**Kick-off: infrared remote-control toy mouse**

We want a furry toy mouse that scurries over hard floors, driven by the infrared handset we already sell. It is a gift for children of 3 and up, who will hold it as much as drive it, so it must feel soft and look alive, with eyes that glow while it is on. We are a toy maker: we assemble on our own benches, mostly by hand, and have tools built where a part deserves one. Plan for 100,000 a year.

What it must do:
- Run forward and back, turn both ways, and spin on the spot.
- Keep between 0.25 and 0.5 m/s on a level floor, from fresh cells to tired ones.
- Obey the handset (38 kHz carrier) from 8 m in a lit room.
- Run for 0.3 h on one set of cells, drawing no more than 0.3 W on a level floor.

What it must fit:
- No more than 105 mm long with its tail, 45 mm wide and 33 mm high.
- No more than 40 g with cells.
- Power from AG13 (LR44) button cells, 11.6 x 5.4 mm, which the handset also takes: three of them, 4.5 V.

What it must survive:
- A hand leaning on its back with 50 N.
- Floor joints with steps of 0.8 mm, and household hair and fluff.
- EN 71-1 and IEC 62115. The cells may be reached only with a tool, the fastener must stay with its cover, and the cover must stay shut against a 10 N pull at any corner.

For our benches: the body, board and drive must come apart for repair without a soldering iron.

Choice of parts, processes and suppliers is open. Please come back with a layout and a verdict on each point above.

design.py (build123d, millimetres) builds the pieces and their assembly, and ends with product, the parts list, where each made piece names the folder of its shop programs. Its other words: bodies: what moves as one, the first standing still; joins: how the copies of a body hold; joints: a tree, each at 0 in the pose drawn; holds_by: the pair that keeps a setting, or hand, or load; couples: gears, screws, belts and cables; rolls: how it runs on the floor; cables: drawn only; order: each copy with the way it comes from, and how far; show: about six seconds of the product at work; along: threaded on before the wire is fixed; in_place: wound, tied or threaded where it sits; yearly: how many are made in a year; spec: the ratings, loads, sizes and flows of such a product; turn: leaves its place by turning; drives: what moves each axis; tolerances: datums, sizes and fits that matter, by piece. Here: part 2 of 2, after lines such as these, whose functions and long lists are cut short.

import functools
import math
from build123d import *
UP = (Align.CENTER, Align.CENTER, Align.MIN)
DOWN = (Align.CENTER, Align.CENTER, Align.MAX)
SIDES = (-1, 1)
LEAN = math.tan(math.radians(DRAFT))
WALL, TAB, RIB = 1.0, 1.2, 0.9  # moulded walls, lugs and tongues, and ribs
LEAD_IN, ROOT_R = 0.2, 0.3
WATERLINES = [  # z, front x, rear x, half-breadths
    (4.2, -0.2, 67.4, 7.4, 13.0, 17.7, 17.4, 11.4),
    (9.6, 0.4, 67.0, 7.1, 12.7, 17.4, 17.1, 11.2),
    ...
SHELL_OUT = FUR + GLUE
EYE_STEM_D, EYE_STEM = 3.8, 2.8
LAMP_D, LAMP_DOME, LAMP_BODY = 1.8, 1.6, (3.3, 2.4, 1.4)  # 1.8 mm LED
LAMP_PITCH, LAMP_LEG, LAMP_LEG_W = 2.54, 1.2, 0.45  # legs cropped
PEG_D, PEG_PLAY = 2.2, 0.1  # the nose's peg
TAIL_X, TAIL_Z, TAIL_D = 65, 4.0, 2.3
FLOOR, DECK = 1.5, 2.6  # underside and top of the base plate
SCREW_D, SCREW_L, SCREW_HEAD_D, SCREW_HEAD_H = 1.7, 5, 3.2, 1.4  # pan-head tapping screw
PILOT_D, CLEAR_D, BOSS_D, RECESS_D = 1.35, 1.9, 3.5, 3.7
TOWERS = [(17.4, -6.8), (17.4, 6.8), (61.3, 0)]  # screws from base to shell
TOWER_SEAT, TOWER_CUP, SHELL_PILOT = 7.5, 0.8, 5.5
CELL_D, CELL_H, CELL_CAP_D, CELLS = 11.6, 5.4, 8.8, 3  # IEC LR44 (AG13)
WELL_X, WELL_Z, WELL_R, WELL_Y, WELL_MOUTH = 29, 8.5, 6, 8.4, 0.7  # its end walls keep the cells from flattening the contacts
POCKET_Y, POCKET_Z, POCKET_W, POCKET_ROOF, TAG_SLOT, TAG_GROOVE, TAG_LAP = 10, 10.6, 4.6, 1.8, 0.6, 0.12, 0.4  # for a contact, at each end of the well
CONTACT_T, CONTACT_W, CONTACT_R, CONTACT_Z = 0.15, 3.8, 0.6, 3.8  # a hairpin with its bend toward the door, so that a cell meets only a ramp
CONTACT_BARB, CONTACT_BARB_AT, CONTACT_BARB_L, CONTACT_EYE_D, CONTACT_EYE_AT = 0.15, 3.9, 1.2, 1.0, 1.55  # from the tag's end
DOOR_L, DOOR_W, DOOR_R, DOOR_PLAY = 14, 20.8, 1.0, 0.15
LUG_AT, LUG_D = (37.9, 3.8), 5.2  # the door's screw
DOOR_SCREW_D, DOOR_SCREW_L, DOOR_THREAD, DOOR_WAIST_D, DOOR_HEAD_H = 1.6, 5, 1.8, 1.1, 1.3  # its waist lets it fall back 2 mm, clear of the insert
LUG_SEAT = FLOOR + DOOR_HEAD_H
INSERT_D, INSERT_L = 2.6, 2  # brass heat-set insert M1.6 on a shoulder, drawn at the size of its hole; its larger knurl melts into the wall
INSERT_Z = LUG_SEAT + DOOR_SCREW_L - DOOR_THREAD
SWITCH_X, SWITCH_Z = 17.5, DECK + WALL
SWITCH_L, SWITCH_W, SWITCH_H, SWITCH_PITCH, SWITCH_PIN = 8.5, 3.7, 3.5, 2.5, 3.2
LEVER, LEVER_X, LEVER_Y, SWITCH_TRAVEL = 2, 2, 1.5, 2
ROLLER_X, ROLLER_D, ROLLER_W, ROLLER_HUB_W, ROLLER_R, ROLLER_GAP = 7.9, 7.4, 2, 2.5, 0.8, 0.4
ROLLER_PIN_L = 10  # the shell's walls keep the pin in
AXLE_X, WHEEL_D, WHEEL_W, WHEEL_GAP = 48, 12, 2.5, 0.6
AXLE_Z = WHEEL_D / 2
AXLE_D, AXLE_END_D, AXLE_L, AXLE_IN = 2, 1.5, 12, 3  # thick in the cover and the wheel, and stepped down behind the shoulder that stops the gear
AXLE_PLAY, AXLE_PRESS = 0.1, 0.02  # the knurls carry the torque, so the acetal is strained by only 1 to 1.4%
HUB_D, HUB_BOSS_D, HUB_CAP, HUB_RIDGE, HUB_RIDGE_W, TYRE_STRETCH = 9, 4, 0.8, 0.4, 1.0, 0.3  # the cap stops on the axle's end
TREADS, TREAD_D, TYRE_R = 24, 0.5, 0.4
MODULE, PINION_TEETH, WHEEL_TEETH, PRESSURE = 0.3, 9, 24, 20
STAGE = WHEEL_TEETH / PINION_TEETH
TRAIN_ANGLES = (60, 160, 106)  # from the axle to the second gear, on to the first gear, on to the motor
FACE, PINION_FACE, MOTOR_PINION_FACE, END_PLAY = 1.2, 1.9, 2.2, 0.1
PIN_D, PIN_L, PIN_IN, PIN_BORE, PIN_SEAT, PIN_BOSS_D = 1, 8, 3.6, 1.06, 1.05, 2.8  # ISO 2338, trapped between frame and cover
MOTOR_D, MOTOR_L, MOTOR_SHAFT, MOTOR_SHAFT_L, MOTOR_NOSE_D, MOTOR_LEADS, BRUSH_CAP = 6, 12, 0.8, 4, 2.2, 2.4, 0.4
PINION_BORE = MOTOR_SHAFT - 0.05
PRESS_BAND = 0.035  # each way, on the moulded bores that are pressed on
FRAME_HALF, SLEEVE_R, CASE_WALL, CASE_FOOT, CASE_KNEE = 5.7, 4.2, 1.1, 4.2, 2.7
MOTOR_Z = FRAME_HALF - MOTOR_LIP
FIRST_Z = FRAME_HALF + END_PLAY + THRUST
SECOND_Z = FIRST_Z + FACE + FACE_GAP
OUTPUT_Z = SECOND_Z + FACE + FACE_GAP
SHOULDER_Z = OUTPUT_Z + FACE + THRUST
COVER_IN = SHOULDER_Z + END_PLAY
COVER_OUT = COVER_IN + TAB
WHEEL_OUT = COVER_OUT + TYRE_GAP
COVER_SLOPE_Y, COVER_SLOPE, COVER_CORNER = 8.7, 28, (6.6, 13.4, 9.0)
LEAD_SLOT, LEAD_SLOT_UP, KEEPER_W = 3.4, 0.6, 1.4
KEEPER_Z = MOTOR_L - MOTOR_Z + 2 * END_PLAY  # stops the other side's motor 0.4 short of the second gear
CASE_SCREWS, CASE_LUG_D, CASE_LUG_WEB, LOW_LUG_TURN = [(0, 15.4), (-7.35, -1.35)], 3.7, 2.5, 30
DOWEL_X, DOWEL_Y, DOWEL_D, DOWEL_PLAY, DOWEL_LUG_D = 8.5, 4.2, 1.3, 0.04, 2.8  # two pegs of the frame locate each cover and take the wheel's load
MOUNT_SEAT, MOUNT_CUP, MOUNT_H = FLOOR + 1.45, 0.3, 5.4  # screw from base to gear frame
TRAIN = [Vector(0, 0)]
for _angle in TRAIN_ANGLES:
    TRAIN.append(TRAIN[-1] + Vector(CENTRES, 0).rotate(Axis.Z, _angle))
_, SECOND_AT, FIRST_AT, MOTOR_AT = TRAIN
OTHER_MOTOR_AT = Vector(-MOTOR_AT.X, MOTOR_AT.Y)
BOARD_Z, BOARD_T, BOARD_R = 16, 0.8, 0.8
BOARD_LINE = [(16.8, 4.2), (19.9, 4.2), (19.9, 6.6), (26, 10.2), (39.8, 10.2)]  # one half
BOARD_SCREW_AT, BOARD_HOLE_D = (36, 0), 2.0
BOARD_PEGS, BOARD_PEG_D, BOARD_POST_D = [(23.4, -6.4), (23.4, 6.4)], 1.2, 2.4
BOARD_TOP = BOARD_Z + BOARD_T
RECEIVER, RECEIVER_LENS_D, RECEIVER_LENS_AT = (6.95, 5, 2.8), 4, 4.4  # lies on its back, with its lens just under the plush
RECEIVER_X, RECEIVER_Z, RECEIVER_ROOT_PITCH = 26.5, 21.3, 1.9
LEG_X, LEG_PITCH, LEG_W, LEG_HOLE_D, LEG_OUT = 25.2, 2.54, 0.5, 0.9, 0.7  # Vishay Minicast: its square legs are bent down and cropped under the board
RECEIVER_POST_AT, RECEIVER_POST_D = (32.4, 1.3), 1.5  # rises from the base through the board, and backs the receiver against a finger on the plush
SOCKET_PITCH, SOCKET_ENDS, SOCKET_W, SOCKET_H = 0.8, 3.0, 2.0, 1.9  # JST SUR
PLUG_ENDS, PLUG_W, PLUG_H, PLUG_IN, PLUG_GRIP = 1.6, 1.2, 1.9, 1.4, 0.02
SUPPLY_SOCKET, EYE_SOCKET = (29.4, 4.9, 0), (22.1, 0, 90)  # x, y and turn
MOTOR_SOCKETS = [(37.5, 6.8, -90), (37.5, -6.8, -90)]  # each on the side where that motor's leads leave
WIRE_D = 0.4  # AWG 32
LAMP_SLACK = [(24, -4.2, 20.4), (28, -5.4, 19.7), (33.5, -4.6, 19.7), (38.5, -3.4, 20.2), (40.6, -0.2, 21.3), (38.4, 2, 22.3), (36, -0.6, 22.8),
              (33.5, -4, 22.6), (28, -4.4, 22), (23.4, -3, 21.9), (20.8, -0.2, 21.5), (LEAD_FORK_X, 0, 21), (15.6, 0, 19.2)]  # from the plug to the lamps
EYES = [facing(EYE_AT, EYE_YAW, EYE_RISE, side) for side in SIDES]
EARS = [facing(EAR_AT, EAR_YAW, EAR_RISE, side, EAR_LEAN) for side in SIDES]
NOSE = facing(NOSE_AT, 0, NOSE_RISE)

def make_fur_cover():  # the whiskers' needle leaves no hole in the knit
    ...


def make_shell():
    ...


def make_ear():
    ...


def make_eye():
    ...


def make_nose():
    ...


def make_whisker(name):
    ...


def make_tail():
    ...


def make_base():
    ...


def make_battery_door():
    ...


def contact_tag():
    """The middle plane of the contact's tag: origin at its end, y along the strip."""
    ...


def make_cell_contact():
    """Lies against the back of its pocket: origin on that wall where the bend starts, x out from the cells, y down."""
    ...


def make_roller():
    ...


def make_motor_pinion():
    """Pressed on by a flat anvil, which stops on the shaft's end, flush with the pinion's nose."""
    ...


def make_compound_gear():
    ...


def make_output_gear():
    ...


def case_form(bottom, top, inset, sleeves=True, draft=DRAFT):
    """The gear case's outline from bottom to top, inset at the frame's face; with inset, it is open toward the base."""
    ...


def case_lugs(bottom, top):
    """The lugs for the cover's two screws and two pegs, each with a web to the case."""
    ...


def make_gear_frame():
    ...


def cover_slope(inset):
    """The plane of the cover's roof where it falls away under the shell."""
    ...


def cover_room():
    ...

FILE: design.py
@functools.cache
def make_gear_cover():
    first_top, pin_end = FIRST_Z + FACE + PINION_FACE + END_PLAY, PIN_IN + PIN_L + END_PLAY
    keeper = Box(KEEPER_W, TAB, COVER_IN - KEEPER_Z, align=UP)
    with BuildPart() as cover:
        add(case_form(FRAME_HALF, COVER_OUT, 0))
        split(bisect_by=cover_slope(0), keep=Keep.BOTTOM)
        for side in SIDES:  # the shell passes close over these corners
            split(bisect_by=Plane((side * COVER_CORNER[0], *COVER_CORNER[1:]), z_dir=(side, 1, 1.4)), keep=Keep.BOTTOM)
        add(case_lugs(FRAME_HALF, FRAME_HALF + TAB))
        add(cover_room(), mode=Mode.SUBTRACT)
        with Locations(FIRST_AT + Vector(0, 0, first_top)):
            Cylinder(PIN_BOSS_D / 2, COVER_IN - first_top, align=UP)
        add(cover_room() & Pos(OTHER_MOTOR_AT + Vector(MOTOR_D / 2, 0, KEEPER_Z)) * keeper)  # keeps the other side's motor in its sleeve
        with Locations(OTHER_MOTOR_AT + Vector(0, LEAD_SLOT_UP, FRAME_HALF)):  # way out for that motor's leads
            Box(LEAD_SLOT, SLEEVE_R, COVER_OUT, align=(Align.CENTER, Align.MIN, Align.MIN), mode=Mode.SUBTRACT)
        for at, z, end, d in ((FIRST_AT, first_top, pin_end, PIN_SEAT), (SECOND_AT, COVER_IN, pin_end, PIN_SEAT), (Vector(0, 0), COVER_IN, COVER_OUT, AXLE_D + AXLE_PLAY),
                              *((Vector(side * DOWEL_X, DOWEL_Y), FRAME_HALF, FRAME_HALF + TAB, DOWEL_D + DOWEL_PLAY) for side in SIDES)):
            with Locations(Location(at + Vector(0, 0, z), (180, 0, 0))):
                CounterSinkHole(d / 2, d / 2 + LEAD_IN, depth=end - z)
        with Locations(*((x, y, FRAME_HALF) for x, y in CASE_SCREWS)):
            Cylinder(CLEAR_D / 2, TAB, align=UP, mode=Mode.SUBTRACT)
    return cover.part


def make_half_axle():  # knurled under the gear and the hub, and drawn smooth
    with BuildPart() as axle:
        Cylinder(AXLE_END_D / 2, AXLE_L, align=UP)
        with Locations((0, 0, AXLE_L)):
            Cylinder(AXLE_D / 2, AXLE_IN + AXLE_L - SHOULDER_Z, align=DOWN)
        rims = axle.edges().filter_by(GeomType.CIRCLE).sort_by(Axis.Z)
        chamfer([rims[0], rims[-1]], LEAD_IN)
    return axle.part


def make_wheel_hub():
    middle, bore = WHEEL_OUT + WHEEL_W / 2, (AXLE_D - AXLE_PRESS) / 2
    mouth, floor = COVER_OUT + 2 * END_PLAY - middle, AXLE_IN + AXLE_L - middle
    with BuildPart() as hub:
        Cylinder(HUB_D / 2, WHEEL_W)
        Cone(HUB_D / 2 + HUB_RIDGE, HUB_D / 2, HUB_RIDGE_W / 2, align=UP)
        Cone(HUB_D / 2, HUB_D / 2 + HUB_RIDGE, HUB_RIDGE_W / 2, align=DOWN)
        with Locations((0, 0, WALL / 2 + WHEEL_W / 2), (0, 0, -WALL / 2 - WHEEL_W / 2)):
            Cylinder(HUB_D / 2 - RIB, WHEEL_W, mode=Mode.SUBTRACT)
        with Locations((0, 0, mouth)):
            Cylinder(HUB_BOSS_D / 2, floor + HUB_CAP - mouth, align=UP)
        fillet([edge for edge in hub.edges().filter_by(GeomType.CIRCLE) if edge.radius < HUB_D / 2 - RIB / 2 and abs(edge.arc_center.Z) < WALL], ROOT_R)
        with Locations(Location((0, 0, mouth), (180, 0, 0))):
            CounterSinkHole(bore, bore + LEAD_IN, depth=floor - mouth)
    return hub.part


def make_tyre():  # drawn before it is stretched over the hub
    bore = (HUB_D - TYRE_STRETCH) / 2
    with BuildPart() as tyre:
        Cylinder(WHEEL_D / 2, WHEEL_W)
        fillet(tyre.edges().filter_by(GeomType.CIRCLE), TYRE_R)
        Hole(bore)
        Cone(bore + HUB_RIDGE, bore, HUB_RIDGE_W / 2, align=UP, mode=Mode.SUBTRACT)
        Cone(bore, bore + HUB_RIDGE, HUB_RIDGE_W / 2, align=DOWN, mode=Mode.SUBTRACT)
        with PolarLocations(WHEEL_D / 2, TREADS, start_angle=180 / TREADS):
            Hole(TREAD_D / 2)
    return tyre.part


def make_board():
    with BuildPart() as board:
        with BuildSketch() as outline:
            Polygon(*((x, -y) for x, y in BOARD_LINE), *BOARD_LINE[::-1], align=None)
            fillet(outline.vertices(), BOARD_R)
            with Locations(BOARD_SCREW_AT, RECEIVER_POST_AT):
                Circle(BOARD_HOLE_D / 2, mode=Mode.SUBTRACT)
            with Locations(*BOARD_PEGS):
                Circle(BOARD_PEG_D / 2 + PEG_PLAY, mode=Mode.SUBTRACT)
            with Locations(*((LEG_X, k * LEG_PITCH) for k in (-1, 0, 1))):
                Circle(LEG_HOLE_D / 2, mode=Mode.SUBTRACT)
        extrude(amount=BOARD_T, dir=(0, 0, 1))
    return board.part


# ================================================================ bought parts, by their outer sizes only
def make_motor_can():
    with BuildPart() as can:
        Cylinder(MOTOR_D / 2, MOTOR_L, align=DOWN)
        fillet(can.edges().group_by(Axis.Z)[-1], 0.4)
        Cylinder(MOTOR_NOSE_D / 2, 0.5, align=UP)
        with Locations((0, 0, -MOTOR_L)):  # the brush cap lies inside the rim
            Cylinder(MOTOR_D / 2 - 0.5, BRUSH_CAP, align=UP, mode=Mode.SUBTRACT)
        with Locations((0, 0, 0.5)):
            Hole(MOTOR_SHAFT / 2 + 0.03, MOTOR_L - 1.5)
    return can.part


def make_motor_shaft():
    with BuildPart() as shaft:
        with Locations((0, 0, MOTOR_SHAFT_L)):
            Cylinder(MOTOR_SHAFT / 2, MOTOR_SHAFT_L + MOTOR_L - 3, align=DOWN)
        chamfer(shaft.edges().group_by(Axis.Z)[-1], 0.1)
    return shaft.part


def make_pin(length):
    with BuildPart() as pin:
        Cylinder(PIN_D / 2, length, align=UP)
        chamfer(pin.edges().filter_by(GeomType.CIRCLE), 0.1)
    return pin.part


def pan_head(height):
    with BuildPart() as head:
        Cylinder(SCREW_HEAD_D / 2, height, align=UP)
        fillet(head.edges().group_by(Axis.Z)[-1], 0.6)
        with Locations((0, 0, height)):
            for turn in (0, 90):
                Box(1.8, 0.45, 0.8, rotation=(0, 0, turn), align=DOWN, mode=Mode.SUBTRACT)
    return head.part


def make_screw():
    point = 0.8 * SCREW_D
    with BuildPart() as screw:
        add(pan_head(SCREW_HEAD_H))
        Cylinder(SCREW_D / 2, SCREW_L - point, align=DOWN)
        with Locations((0, 0, -SCREW_L)):
            Cone(0.15, SCREW_D / 2, point, align=UP)
    return screw.part


def make_door_screw():
    with BuildPart() as screw:
        add(pan_head(DOOR_HEAD_H))
        Cylinder(DOOR_WAIST_D / 2, DOOR_SCREW_L, align=DOWN)
        with Locations((0, 0, -DOOR_SCREW_L)):
            Cylinder(DOOR_SCREW_D / 2, DOOR_THREAD, align=UP)
        chamfer(screw.edges().group_by(Axis.Z)[0], LEAD_IN)
    return screw.part


def make_insert():
    with BuildPart() as insert:
        Cylinder(INSERT_D / 2, INSERT_L, align=DOWN)
        Hole(DOOR_SCREW_D / 2)
    return insert.part


def make_cell():
    with BuildPart() as cell:
        Cylinder(CELL_D / 2, CELL_H - 0.4, align=UP)
        fillet(cell.edges().filter_by(GeomType.CIRCLE), 0.5)
        Cylinder(CELL_CAP_D / 2, CELL_H, align=UP)  # the minus cap
    return cell.part


def make_switch_body():
    with BuildPart() as body:
        Box(SWITCH_L, SWITCH_W, SWITCH_H, align=DOWN)
        Box(LEVER_X + SWITCH_TRAVEL + 0.2, LEVER_Y + 0.2, 2, mode=Mode.SUBTRACT)
        with Locations((0, 0, -SWITCH_H)):
            with GridLocations(SWITCH_PITCH, 0, 3, 1):
                Box(0.6, 0.4, SWITCH_PIN, align=DOWN)
    return body.part


def make_switch_lever():
    with BuildPart() as lever:
        with Locations((-SWITCH_TRAVEL / 2, 0, LEVER)):
            Box(LEVER_X, LEVER_Y, LEVER + 0.95, align=DOWN)
    return lever.part


def make_eye_lamp():
    with BuildPart() as lamp:
        Cylinder(LAMP_D / 2, LAMP_DOME, align=UP)
        fillet(lamp.edges().group_by(Axis.Z)[-1], LAMP_D * 0.45)
        Box(*LAMP_BODY, align=DOWN)
        with GridLocations(LAMP_PITCH, 0, 2, 1):
            Box(LAMP_LEG_W, LAMP_LEG_W, LAMP_BODY[2] + LAMP_LEG, align=DOWN)
    return lamp.part


def make_receiver():
    leg_x, leg_z, foot = LEG_X - RECEIVER_X, RECEIVER[2] / 3, BOARD_Z - LEG_OUT - RECEIVER_Z
    with BuildPart() as receiver:
        Box(*RECEIVER, align=(Align.MIN, Align.CENTER, Align.MIN))
        with Locations((RECEIVER_LENS_AT, 0, RECEIVER[2])):
            Sphere(RECEIVER_LENS_D / 2)
        for k in (-1, 0, 1):
            with BuildLine() as leg:
                FilletPolyline((leg_x, k * LEG_PITCH, foot), (leg_x, k * LEG_PITCH, leg_z), (LEG_W, k * RECEIVER_ROOT_PITCH, leg_z), radius=LEG_W)
            with BuildSketch(Plane((leg_x, k * LEG_PITCH, foot))):
                Rectangle(LEG_W, LEG_W)
            sweep(path=leg.wire())
    return receiver.part


def plug_outline(ways, more=0):
    with BuildSketch() as outline:
        Rectangle(PLUG_ENDS + (ways - 1) * SOCKET_PITCH + more, PLUG_W + more)
        with Locations((0, PLUG_W / 2)):  # key
            Rectangle(0.6, 0.4)
    return outline.sketch


def make_socket(ways):
    with BuildPart() as socket:
        Box(SOCKET_ENDS + (ways - 1) * SOCKET_PITCH, SOCKET_W, SOCKET_H, align=UP)
        extrude(Pos(Z=SOCKET_H) * plug_outline(ways), -PLUG_IN, mode=Mode.SUBTRACT)
    return socket.part


def make_plug(ways):
    with BuildPart() as plug:
        extrude(plug_outline(ways, PLUG_GRIP), PLUG_H)
    return plug.part


# ================================================================ places
DRIVES = [Pos(AXLE_X, 0, AXLE_Z) * Rot(0, 0, turn) * Rot(90, 0, 0) for turn in (0, 180)]  # left, right
PHASES = [0]  # each gear's teeth stand in the gaps of the one that it drives
for _angle in TRAIN_ANGLES:
    PHASES.append(_angle + 180 + (_angle - PHASES[-1]) * STAGE + 180 / PINION_TEETH)
FROM_BELOW = Rot(180, 0, 0)
CONTACTS = [Pos(WELL_X, side * (POCKET_Y + (POCKET_Z - CONTACT_Z) * LEAN), CONTACT_Z) * Rot(0, 0, side * 90) * Rot(-90, 0, 0) for side in SIDES]
LAMPS = [eye * Pos(Z=-EYE_STEM) for eye in EYES]
SWITCH = Pos(SWITCH_X, 0, SWITCH_Z) * FROM_BELOW
*TWO_WAY, FOUR_WAY = [Location((x, y, BOARD_TOP), turn) for x, y, turn in (SUPPLY_SOCKET, *MOTOR_SOCKETS, EYE_SOCKET)]
PLUGGED = Pos(Z=SOCKET_H - PLUG_IN)

if __name__ == "__main__":
    ear, eye, lamp, cell, contact, screw = make_ear(), make_eye(), make_eye_lamp(), make_cell(), make_cell_contact(), make_screw()
    can, shaft, pinion, compound, output = make_motor_can(), make_motor_shaft(), make_motor_pinion(), make_compound_gear(), make_output_gear()
    cover, pin, axle, hub, tyre = make_gear_cover(), make_pin(PIN_L), make_half_axle(), make_wheel_hub(), make_tyre()
    socket, plug = make_socket(2), make_plug(2)
    assembly = Compound(children=[
        Location() * make_base(),  # Base-1
        Location() * make_shell(),  # Shell-1
        Location() * make_fur_cover(),  # Fur cover-1
        *[place * ear for place in EARS],  # Ear
        *[place * eye for place in EYES],  # Eye
        *[place * lamp for place in LAMPS],  # Eye lamp
        NOSE * make_nose(),  # Nose-1
        Location() * make_whisker("front"),  # Front whisker-1
        Location() * make_whisker("middle"),  # Middle whisker-1
        Location() * make_whisker("rear"),  # Rear whisker-1
        Pos(TAIL_X, 0, TAIL_Z) * make_tail(),  # Tail-1
        *[Pos(x, y, TOWER_SEAT) * FROM_BELOW * screw for x, y in TOWERS],  # Shell screw
        DRIVES[0] * make_gear_frame(),  # Gear frame-1
        *[drive * cover for drive in DRIVES],  # Gear cover
        *[drive * Pos(x, y, FRAME_HALF + TAB) * screw for drive in DRIVES for x, y in CASE_SCREWS],  # Cover screw
        Pos(AXLE_X, 0, MOUNT_SEAT) * FROM_BELOW * screw,  # Gearbox screw-1
        *[drive * Pos(MOTOR_AT) * Pos(Z=MOTOR_Z) * can for drive in DRIVES],  # Motor can
        *[drive * Pos(MOTOR_AT) * Pos(Z=MOTOR_Z) * shaft for drive in DRIVES],  # Motor shaft
        *[drive * Pos(MOTOR_AT) * Pos(Z=FRAME_HALF) * Rot(Z=PHASES[3]) * pinion for drive in DRIVES],  # Motor pinion
        *[drive * Pos(at) * Pos(Z=PIN_IN) * pin for drive in DRIVES for at in (FIRST_AT, SECOND_AT)],  # Gear pin
        *[drive * Pos(at) * Pos(Z=z) * Rot(Z=phase) * compound for drive in DRIVES for at, z, phase in ((FIRST_AT, FIRST_Z, PHASES[2]), (SECOND_AT, SECOND_Z, PHASES[1]))],  # Compound gear
        *[drive * Pos(Z=OUTPUT_Z) * output for drive in DRIVES],  # Output gear
        *[drive * Pos(Z=AXLE_IN) * axle for drive in DRIVES],  # Half axle
        *[drive * Pos(Z=WHEEL_OUT + WHEEL_W / 2) * hub for drive in DRIVES],  # Wheel hub
        *[drive * Pos(Z=WHEEL_OUT + WHEEL_W / 2) * tyre for drive in DRIVES],  # Tyre
        Location((ROLLER_X, 0, ROLLER_D / 2), (90, 0, 0)) * make_roller(),  # Roller-1
        Location((ROLLER_X, ROLLER_PIN_L / 2, ROLLER_D / 2), (90, 0, 0)) * make_pin(ROLLER_PIN_L),  # Roller pin-1
        *[place * contact for place in CONTACTS],  # Cell contact
        *[Location((WELL_X, (k - CELLS / 2) * CELL_H, DECK + CELL_D / 2), (-90, 0, 0)) * cell for k in range(CELLS)],  # Cell
        Location() * make_battery_door(),  # Battery door-1
        Pos(*LUG_AT, LUG_SEAT) * FROM_BELOW * make_door_screw(),  # Door screw-1
        Pos(*LUG_AT, INSERT_Z + INSERT_L) * make_insert(),  # Door insert-1
        SWITCH * make_switch_body(),  # Switch body-1
        SWITCH * make_switch_lever(),  # Switch lever-1
        Pos(Z=BOARD_Z) * make_board(),  # Board-1
        Pos(*BOARD_SCREW_AT, BOARD_TOP) * screw,  # Board screw-1
        Pos(RECEIVER_X, 0, RECEIVER_Z) * make_receiver(),  # Infrared receiver-1
        *[place * socket for place in TWO_WAY],  # Two-way socket
        *[place * PLUGGED * plug for place in TWO_WAY],  # Two-way plug
        FOUR_WAY * make_socket(4),  # Four-way socket-1
        FOUR_WAY * PLUGGED * make_plug(4),  # Four-way plug-1
    ])


# ================================================================ the product
def spot(place, x=0, y=0, z=0):
    return list((place * Pos(x, y, z)).position)


def outward(place, sign=1):
    return list(Plane(place).z_dir * sign)


def plug_way(place, ways, k):
    """Where wire k enters a plug."""
    return spot(place * PLUGGED, (k - (ways - 1) / 2) * SOCKET_PITCH, 0, PLUG_H)


def wire(colour, start, leaving, way, end, arriving):
    """A lead from terminal to terminal, through the points of its way."""
    points = [start, *way, end]
    headings = [leaving, *(list((Vector(b) - Vector(a)).normalized()) for a, b in zip(points, points[2:])), arriving]
    return {"d": WIRE_D, "finish": f"{colour} plastic", "through": [["chassis", list(p), list(h)] for p, h in zip(points, headings)]}


def motor_wires(n, ways):
    """Out of the brush cap, up through the cover's slot and forward to the board."""
    ends = [spot(DRIVES[n] * Pos(MOTOR_AT), side * (1 - 2 * n) * MOTOR_LEADS / 2, 0, MOTOR_Z - MOTOR_L + BRUSH_CAP) for side in SIDES]
    return [wire(colour, end, outward(DRIVES[n], -1), way, plug_way(TWO_WAY[n + 1], 2, k), BELOW) for k, (colour, end, way) in enumerate(zip(("red", "blue"), ends, ways))]


def lamp_wire(k):
    """One of four in a bundle. From the shell's fork to the plug it is 55 mm long, so that the shell lies beside the base while the plug is pushed in; this slack then lies in a loop on top of the board."""
    side, leg = SIDES[k // 2], SIDES[k % 2]
    start, end = plug_way(FOUR_WAY, 4, k), spot(LAMPS[k // 2], -leg * LAMP_PITCH / 2, 0, -LAMP_BODY[2] - LAMP_LEG)
    line = [Vector(p) for p in (spot(FOUR_WAY), *LAMP_SLACK, (end[0], 0, end[2]))]
    way = [p + ((b - a).cross(Vector(ABOVE)).normalized() * side + Vector(ABOVE) * leg) * 0.6 * WIRE_D for a, p, b in zip(line, line[1:], line[2:])]
    under = Vector(end) - Vector(outward(LAMPS[k // 2])) * 1.5
    return wire(("red", "black")[k % 2], start, ABOVE, [*way, under + Vector(1, 0, 0.5)], end, outward(LAMPS[k // 2]))


TAGS = [spot(place * contact_tag().location, 0, CONTACT_EYE_AT - CONTACT_EYE_D / 2) for place in CONTACTS]
SWITCH_PINS = [spot(SWITCH, x, 0, -SWITCH_H - SWITCH_PIN + 0.5) for x in (SWITCH_PITCH, 0)]  # the lever stands at the free pin, which is off
HANDS = ("left", "right")
MOTOR = "coreless motor 6 x 12, shaft 0.8, 4.5 V, 30 ohm, 16000 rpm, AWG 32 leads"  # the usual can, wound to order for button cells
SLIDE_SWITCH = "slide switch SPDT, 8.5 x 3.7, 2 mm travel, lever 2, 0.5 A"
TAPPING = {"bought": f"TAPPING {SCREW_D}x{SCREW_L}"}
WHISKER = {"bought": "nylon monofilament 0.2 mm, cut to length", "material": "nylon", "finish": "#e2e0d6 plastic", "grams": 0.002, "flexible": True}
made = lambda folder, material, finish, **more: {"folder": folder, "material": material, "finish": finish, **more}
hinge = lambda name, drive, at: {"name": name, "type": "hinge", "on": "chassis", "moves": name, "at": spot(drive * Pos(at), z=OUTPUT_Z), "axis": [0, -1, 0]}
put = lambda copies, way, travel: {"put": copies if isinstance(copies, list) else [copies], "from": list(way), "travel": travel}
ABOVE, BELOW = (0, 0, 1), (0, 0, -1)


def drive_groups(n, hand):
    out, k = outward(DRIVES[n]), n + 1
    return [
        {"group": f"{hand} motor", "steps": [{"put": [f"Motor can-{k}", f"Motor shaft-{k}"]}, put(f"Motor pinion-{k}", out, 6)]},
        {"group": f"{hand} axle", "steps": [{"put": [f"Half axle-{k}"]}, put(f"Output gear-{k}", outward(DRIVES[n], -1), 10)]},
        {"group": f"{hand} wheel", "steps": [{"put": [f"Wheel hub-{k}"]}, put(f"Tyre-{k}", out, 6)]},
    ]


def drive_steps(n, hand):
    out, k = outward(DRIVES[n]), n + 1
    return [put([f"Gear pin-{2 * k - 1}", f"Gear pin-{2 * k}"], out, 10), put(f"Compound gear-{2 * k - 1}", out, 10), put(f"Compound gear-{2 * k}", out, 10), put(f"@{hand} axle", out, 14),
            put(f"Gear cover-{k}", out, 14), put([f"Cover screw-{2 * k - 1}", f"Cover screw-{2 * k}"], out, 14), put(f"@{hand} wheel", out, 8)]


product = {
    "name": "Infrared toy mouse",
    "yearly": 100000,
    "pieces": {
        "Base": made("base", "ABS", "#f1f2f6 plastic"),
        "Shell": made("shell", "ABS", "#e9e4d4 plastic"),  # natural, without pigment, so that it passes infrared light
        "Fur cover": made("fur_cover", "fabric", "#bcbbd3 fabric"),
        "Ear": made("ear", "TPU", "#f3c6dc plastic", set=True),
        "Eye": made("eye", "SAN", "#0b0b0e plastic"),
        "Nose": made("nose", "ABS", "#e9a3b4 plastic"),
        "Tail": made("tail", "TPU", "#eeeee4 plastic"),
        "Battery door": made("battery_door", "polycarbonate (PC)", "#f1f2f6 plastic"),  # a 10 N pull at a corner comes too close to what ABS bears
        "Cell contact": made("cell_contact", "stainless spring steel 301", "nickel", flexible=True),
        "Roller": made("roller", "acetal (POM)", "white plastic"),
        "Gear frame": made("gear_frame", "acetal (POM)", "#f1f2f6 plastic"),
        "Gear cover": made("gear_cover", "acetal (POM)", "#f1f2f6 plastic"),
        "Motor pinion": made("motor_pinion", "PA6", "#f4f0dc plastic"),
        "Compound gear": made("compound_gear", "PA6", "#f4f0dc plastic"),
        "Output gear": made("output_gear", "acetal (POM)", "#f4f0dc plastic"),
        "Half axle": made("half_axle", "cold-heading steel C10C", "nickel"),
        "Wheel hub": made("wheel_hub", "acetal (POM)", "white plastic"),
        "Tyre": made("tyre", "rubber NR", "#e3d9a6 rubber"),
        "Board": made("board", "FR4", "green"),
        "Front whisker": WHISKER, "Middle whisker": WHISKER, "Rear whisker": WHISKER,
        "Shell screw": TAPPING, "Cover screw": TAPPING, "Gearbox screw": TAPPING, "Board screw": TAPPING,
        "Gear pin": {"bought": f"ISO2338 {PIN_D}x{PIN_L}"},
        "Roller pin": {"bought": f"ISO2338 {PIN_D}x{ROLLER_PIN_L}"},
        "Door insert": {"bought": f"INSERT M{DOOR_SCREW_D}x{INSERT_L}"},
        "Door screw": {"bought": f"captive pan head screw M{DOOR_SCREW_D} x {DOOR_SCREW_L}, cross recess, waisted shank", "material": "steel", "finish": "nickel", "grams": 0.12,
                       "threads": [{"male": True, "d": DOOR_SCREW_D, "pitch": 0.35, "from": [0, 0, DOOR_THREAD - DOOR_SCREW_L], "to": [0, 0, -DOOR_SCREW_L]}]},
        "Motor can": {"bought": MOTOR, "material": "steel, nickel plated", "finish": "nickel", "grams": 1.33},
        "Motor shaft": {"bought": MOTOR, "material": "stainless steel", "finish": "steel", "grams": 0.07},
        "Cell": {"bought": "alkaline button cell LR44 (AG13), 1.5 V, 0.12 Ah", "material": "steel, nickel plated", "finish": "nickel", "grams": 2.0},
        "Switch body": {"bought": SLIDE_SWITCH, "material": "zinc steel", "finish": "zinc steel", "grams": 0.24},
        "Switch lever": {"bought": SLIDE_SWITCH, "material": "pom", "finish": "black plastic", "grams": 0.04},
        "Eye lamp": {"bought": "LED 1.8 mm, red, 2 V 5 mA", "material": "epoxy", "finish": "clear", "grams": 0.05},
        "Infrared receiver": {"bought": "infrared receiver TSOP38238, leaded, 38 kHz, 2.5 to 5.5 V", "material": "epoxy", "finish": "black plastic", "grams": 0.25},
        "Two-way socket": {"bought": "board socket JST BM02B-SURS-TF, 0.8 mm pitch, 0.5 A", "material": "nylon", "finish": "#efe8d2 plastic", "grams": 0.03},
        "Two-way plug": {"bought": "keyed plug JST 02SUR-32S, 0.5 A", "material": "nylon", "finish": "white plastic", "grams": 0.01},
        "Four-way socket": {"bought": "board socket JST BM04B-SURS-TF, 0.8 mm pitch, 0.5 A", "material": "nylon", "finish": "#efe8d2 plastic", "grams": 0.04},
        "Four-way plug": {"bought": "keyed plug JST 04SUR-32S, 0.5 A", "material": "nylon", "finish": "white plastic", "grams": 0.02},
    },
    "bodies": {
        "chassis": ["Base-1"],
        **{name: copies for k, hand in enumerate(HANDS, 1) for name, copies in (
            (f"{hand} wheel", [f"Half axle-{k}", f"Output gear-{k}", f"Wheel hub-{k}", f"Tyre-{k}"]),
            (f"{hand} second gear", [f"Compound gear-{2 * k}"]),
            (f"{hand} first gear", [f"Compound gear-{2 * k - 1}"]),
            (f"{hand} rotor", [f"Motor shaft-{k}", f"Motor pinion-{k}"]))},
        "roller": ["Roller-1"],
        "switch": ["Switch lever-1"],
    },
    "joins": [
        ["Fur cover-1", "Shell-1", "glue"], ["Nose-1", "Shell-1", "glue"],
        *([f"{name} whisker-1", "Shell-1", "glue"] for name in ("Front", "Middle", "Rear")),
        *(join for k in (1, 2) for join in (
            [f"Ear-{k}", "Shell-1", "stake"], [f"Eye-{k}", "Shell-1", "glue"], [f"Eye lamp-{k}", f"Eye-{k}", "glue"], [f"Cell contact-{k}", "Base-1", "press"],
            [f"Motor can-{k}", "Gear frame-1", "press"], [f"Motor pinion-{k}", f"Motor shaft-{k}", "press"], [f"Output gear-{k}", f"Half axle-{k}", "press"],
            [f"Wheel hub-{k}", f"Half axle-{k}", "press"], [f"Tyre-{k}", f"Wheel hub-{k}", "press"])),
        ["Door insert-1", "Base-1", "press"], ["Switch body-1", "Base-1", "glue"],
        ["Infrared receiver-1", "Board-1", "solder"], ["Four-way socket-1", "Board-1", "solder"], ["Four-way plug-1", "Four-way socket-1", "press"],
        *(join for k in (1, 2, 3) for join in ([f"Two-way socket-{k}", "Board-1", "solder"], [f"Two-way plug-{k}", f"Two-way socket-{k}", "press"])),
    ],
    "tolerances": {name: {"features": [{"at": [0, 0, z], "d": bore, "size": [-PRESS_BAND, PRESS_BAND]}]} for name, z, bore in (
        ("Motor pinion", MOTOR_PINION_FACE / 2, PINION_BORE), ("Output gear", FACE / 2, AXLE_END_D - AXLE_PRESS), ("Wheel hub", 0, AXLE_D - AXLE_PRESS))},
    "joints": [
        *(hinge(f"{hand} {name}", drive, at) for hand, drive in zip(HANDS, DRIVES) for name, at in zip(("wheel", "second gear", "first gear", "rotor"), TRAIN)),
        {"name": "roller", "type": "hinge", "on": "chassis", "moves": "roller", "at": [ROLLER_X, 0, ROLLER_D / 2], "axis": [0, -1, 0]},
        {"name": "switch", "type": "slide", "on": "chassis", "moves": "switch", "at": [SWITCH_X, 0, SWITCH_Z], "axis": [1, 0, 0], "range": [0, SWITCH_TRAVEL],
         "holds_by": ["Switch lever-1", "Switch body-1"]},
    ],
    "couples": [couple for k, hand in enumerate(HANDS, 1) for couple in (
        {"follows": f"{hand} second gear", "drive": f"{hand} wheel", "ratio": -STAGE, "between": [f"Compound gear-{2 * k}", f"Output gear-{k}"]},
        {"follows": f"{hand} first gear", "drive": f"{hand} second gear", "ratio": -STAGE, "between": [f"Compound gear-{2 * k - 1}", f"Compound gear-{2 * k}"]},
        {"follows": f"{hand} rotor", "drive": f"{hand} first gear", "ratio": -STAGE, "between": [f"Motor pinion-{k}", f"Compound gear-{2 * k - 1}"]})],
    # 2.6 mN m per A through 18.96 : 1 at 65%, after 10 mA of idle current: 0.6 mN m at 29 mA, and 1.4 mN m at the mean 55 mA that fresh cells give each of two stalled motors (1.2 on tired ones).
    # The speed is that on a level floor, 0.42 m/s; tired cells give 0.29. The gears run in grease.
    "drives": [{"joint": f"{hand} wheel", "by": [f"Motor can-{k}", f"Motor shaft-{k}"], "rated": 0.0006, "peak": 0.0014, "speed": 4000, "brake": False} for k, hand in enumerate(HANDS, 1)],
    "rolls": {"along": [-1, 0, 0], "wheels": [["left wheel", "Tyre-1"], ["right wheel", "Tyre-2"], ["roller", "Roller-1"]]},
    # Supply: 4.5 V from three LR44 cells, 40 to 60 mA running and 200 mA at most. Plus contact - slide switch - J1.1 (red leads); minus contact - J1.2 (black).
    # Motor rail VM, behind guard diode D1 and resettable fuse F1: 2 V with both motors stalled; Zener D3 clamps it at 6.8 V when the mouse is pushed and its motors generate.
    # Logic rail VCC, behind guard diode D2, 2 mA: C6 charges in the pauses of the motor pulses and holds it over the receiver's 2.5 V; the motors cannot feed it.
    # Left motor, 150 mA in a pulse: bridge U2 (DRV8837, 1.8 A), J2, red and blue leads. Right motor: bridge U3, J3, red and blue leads.
    # Eye lamps, 3 mA each, on VM: R2 and R3, J4, a red and a black lead each. Infrared receiver U4: on the board, into PA6 of the controller U1.
    # The slide switch cuts everything; there are no brakes, encoders or fans.
    # U1 comes programmed, and stops both motors together for 2 ms in every 10 at least; its program and the handset are left out
    # The leads are soldered to tags, pins and legs, and tacked down beside them with hot glue, which is not drawn
    "cables": [
        wire("red", TAGS[0], (0, -1, 0), [(27.2, -11.9, 13.3), (23.1, -11.1, 12), (20.8, -8, 11.2), (20.5, -3.5, 10.2)], SWITCH_PINS[0], (0, 1, 0)),
        wire("red", SWITCH_PINS[1], (0, 1, 0), [(19.8, 3.2, 10.3), (20.7, 8.3, 11.1), (23, 10.7, 12.6), (24.2, 10.3, 16), (26, 7.4, 19.5), (27.6, 5.5, 21.1)], plug_way(TWO_WAY[0], 2, 0), BELOW),
        wire("black", TAGS[1], (0, 1, 0), [(30.7, 11.9, 14.1), (33.1, 11.3, 16.4), (33.8, 7.4, 19.7), (31.8, 5.5, 21.5)], plug_way(TWO_WAY[0], 2, 1), BELOW),
        *motor_wires(0, [[(43.2, 8.9, 18.4), (42.6, 8.2, 21.6), (39.5, 7.4, 21.5)], [(45.5, 9, 18.6), (44.6, 7.7, 22.3), (39.6, 6.4, 22)]]),
        *motor_wires(1, [[(50.6, -8.9, 18.1), (49.8, -9.3, 20.8), (46.1, -8.6, 21.9), (39.8, -6.5, 21.8)], [(52.9, -8.9, 18), (51.6, -9.6, 20.2), (48.5, -9.9, 20.4), (39.6, -7.8, 21.5)]]),
        *(lamp_wire(k) for k in range(4)),
    ],

    "order": [
        *(group for n, hand in enumerate(HANDS) for group in drive_groups(n, hand)),
        {"group": "gearbox", "steps": [{"put": ["Gear frame-1"]}, *(put(f"@{hand} motor", outward(drive, -1), 20) for hand, drive in zip(HANDS, DRIVES)),
                                       *(step for n, hand in enumerate(HANDS) for step in drive_steps(n, hand))]},
        {"group": "board", "steps": [{"put": ["Board-1"]}, put(["Infrared receiver-1", "Two-way socket-1", "Two-way socket-2", "Two-way socket-3", "Four-way socket-1"], ABOVE, 6)]},
        {"group": "body", "steps": [
            {"put": ["Shell-1"]}, put("Fur cover-1", ABOVE, 30),
            *(step for k in (1, 2) for step in (put(f"Eye-{k}", outward(EYES[k - 1]), 6), {"put": [f"Eye lamp-{k}"], "path": [outward(EYES[k - 1], -1.9), [0, 0, -16]]}, put(f"Ear-{k}", outward(EARS[k - 1]), 8))),
            put("Nose-1", outward(NOSE), 6),
            *({"put": [f"{name} whisker-1"], "in_place": "threaded"} for name in ("Front", "Middle", "Rear"))]},
        {"put": ["Base-1"]},
        put("Roller-1", ABOVE, 10), put("Roller pin-1", (0, -1, 0), 18),
        put(["Cell contact-1", "Cell contact-2"], BELOW, 15), put("Door insert-1", ABOVE, 14), put(["Switch body-1", "Switch lever-1"], ABOVE, 12),
        put("Tail-1", ABOVE, 10), put("@gearbox", ABOVE, 20), put("Gearbox screw-1", BELOW, 8),
        put("@board", ABOVE, 8), put("Board screw-1", ABOVE, 8),
        put(["Two-way plug-1", "Two-way plug-2", "Two-way plug-3", "Four-way plug-1"], ABOVE, 6),  # the body lies on its flank beside the base, on its long leads
        put("@body", ABOVE, 24), put([f"Shell screw-{k}" for k in (1, 2, 3)], BELOW, 14),
        *(put(f"Cell-{k}", BELOW, 15) for k in (1, 2, 3)),
        {"put": ["Battery door-1"], "turn": {"at": [WELL_X - DOOR_L / 2, 0, FLOOR], "axis": [0, 1, 0], "angle": 25}, "from": list(Vector(1, 0, 0).rotate(Axis.Y, 35)), "travel": 10},
        put("Door screw-1", BELOW, 8),
    ],
    "show": [{"move": {"switch": SWITCH_TRAVEL}, "seconds": 0.5}, {"light": True, "seconds": 0.5}, {"move": {"roll": 80}, "seconds": 1}, {"move": {"roll": 40}, "seconds": 1},
             {"move": {"roll": 160}, "seconds": 1.5}, {"move": {"roll": 0}, "seconds": 1.5}],
    "spec": {"size": [95, None, None], "grams": 32, "volts": 4.5, "watts": 0.3, "run_hours": 0.3,
             "loads": [{"on": "Shell-1", "newtons": 50, "way": BELOW, "at": [WATERLINES[-1][1], 0, WATERLINES[-1][0] - SHELL_OUT]}]},  # a hand that leans on its back
}
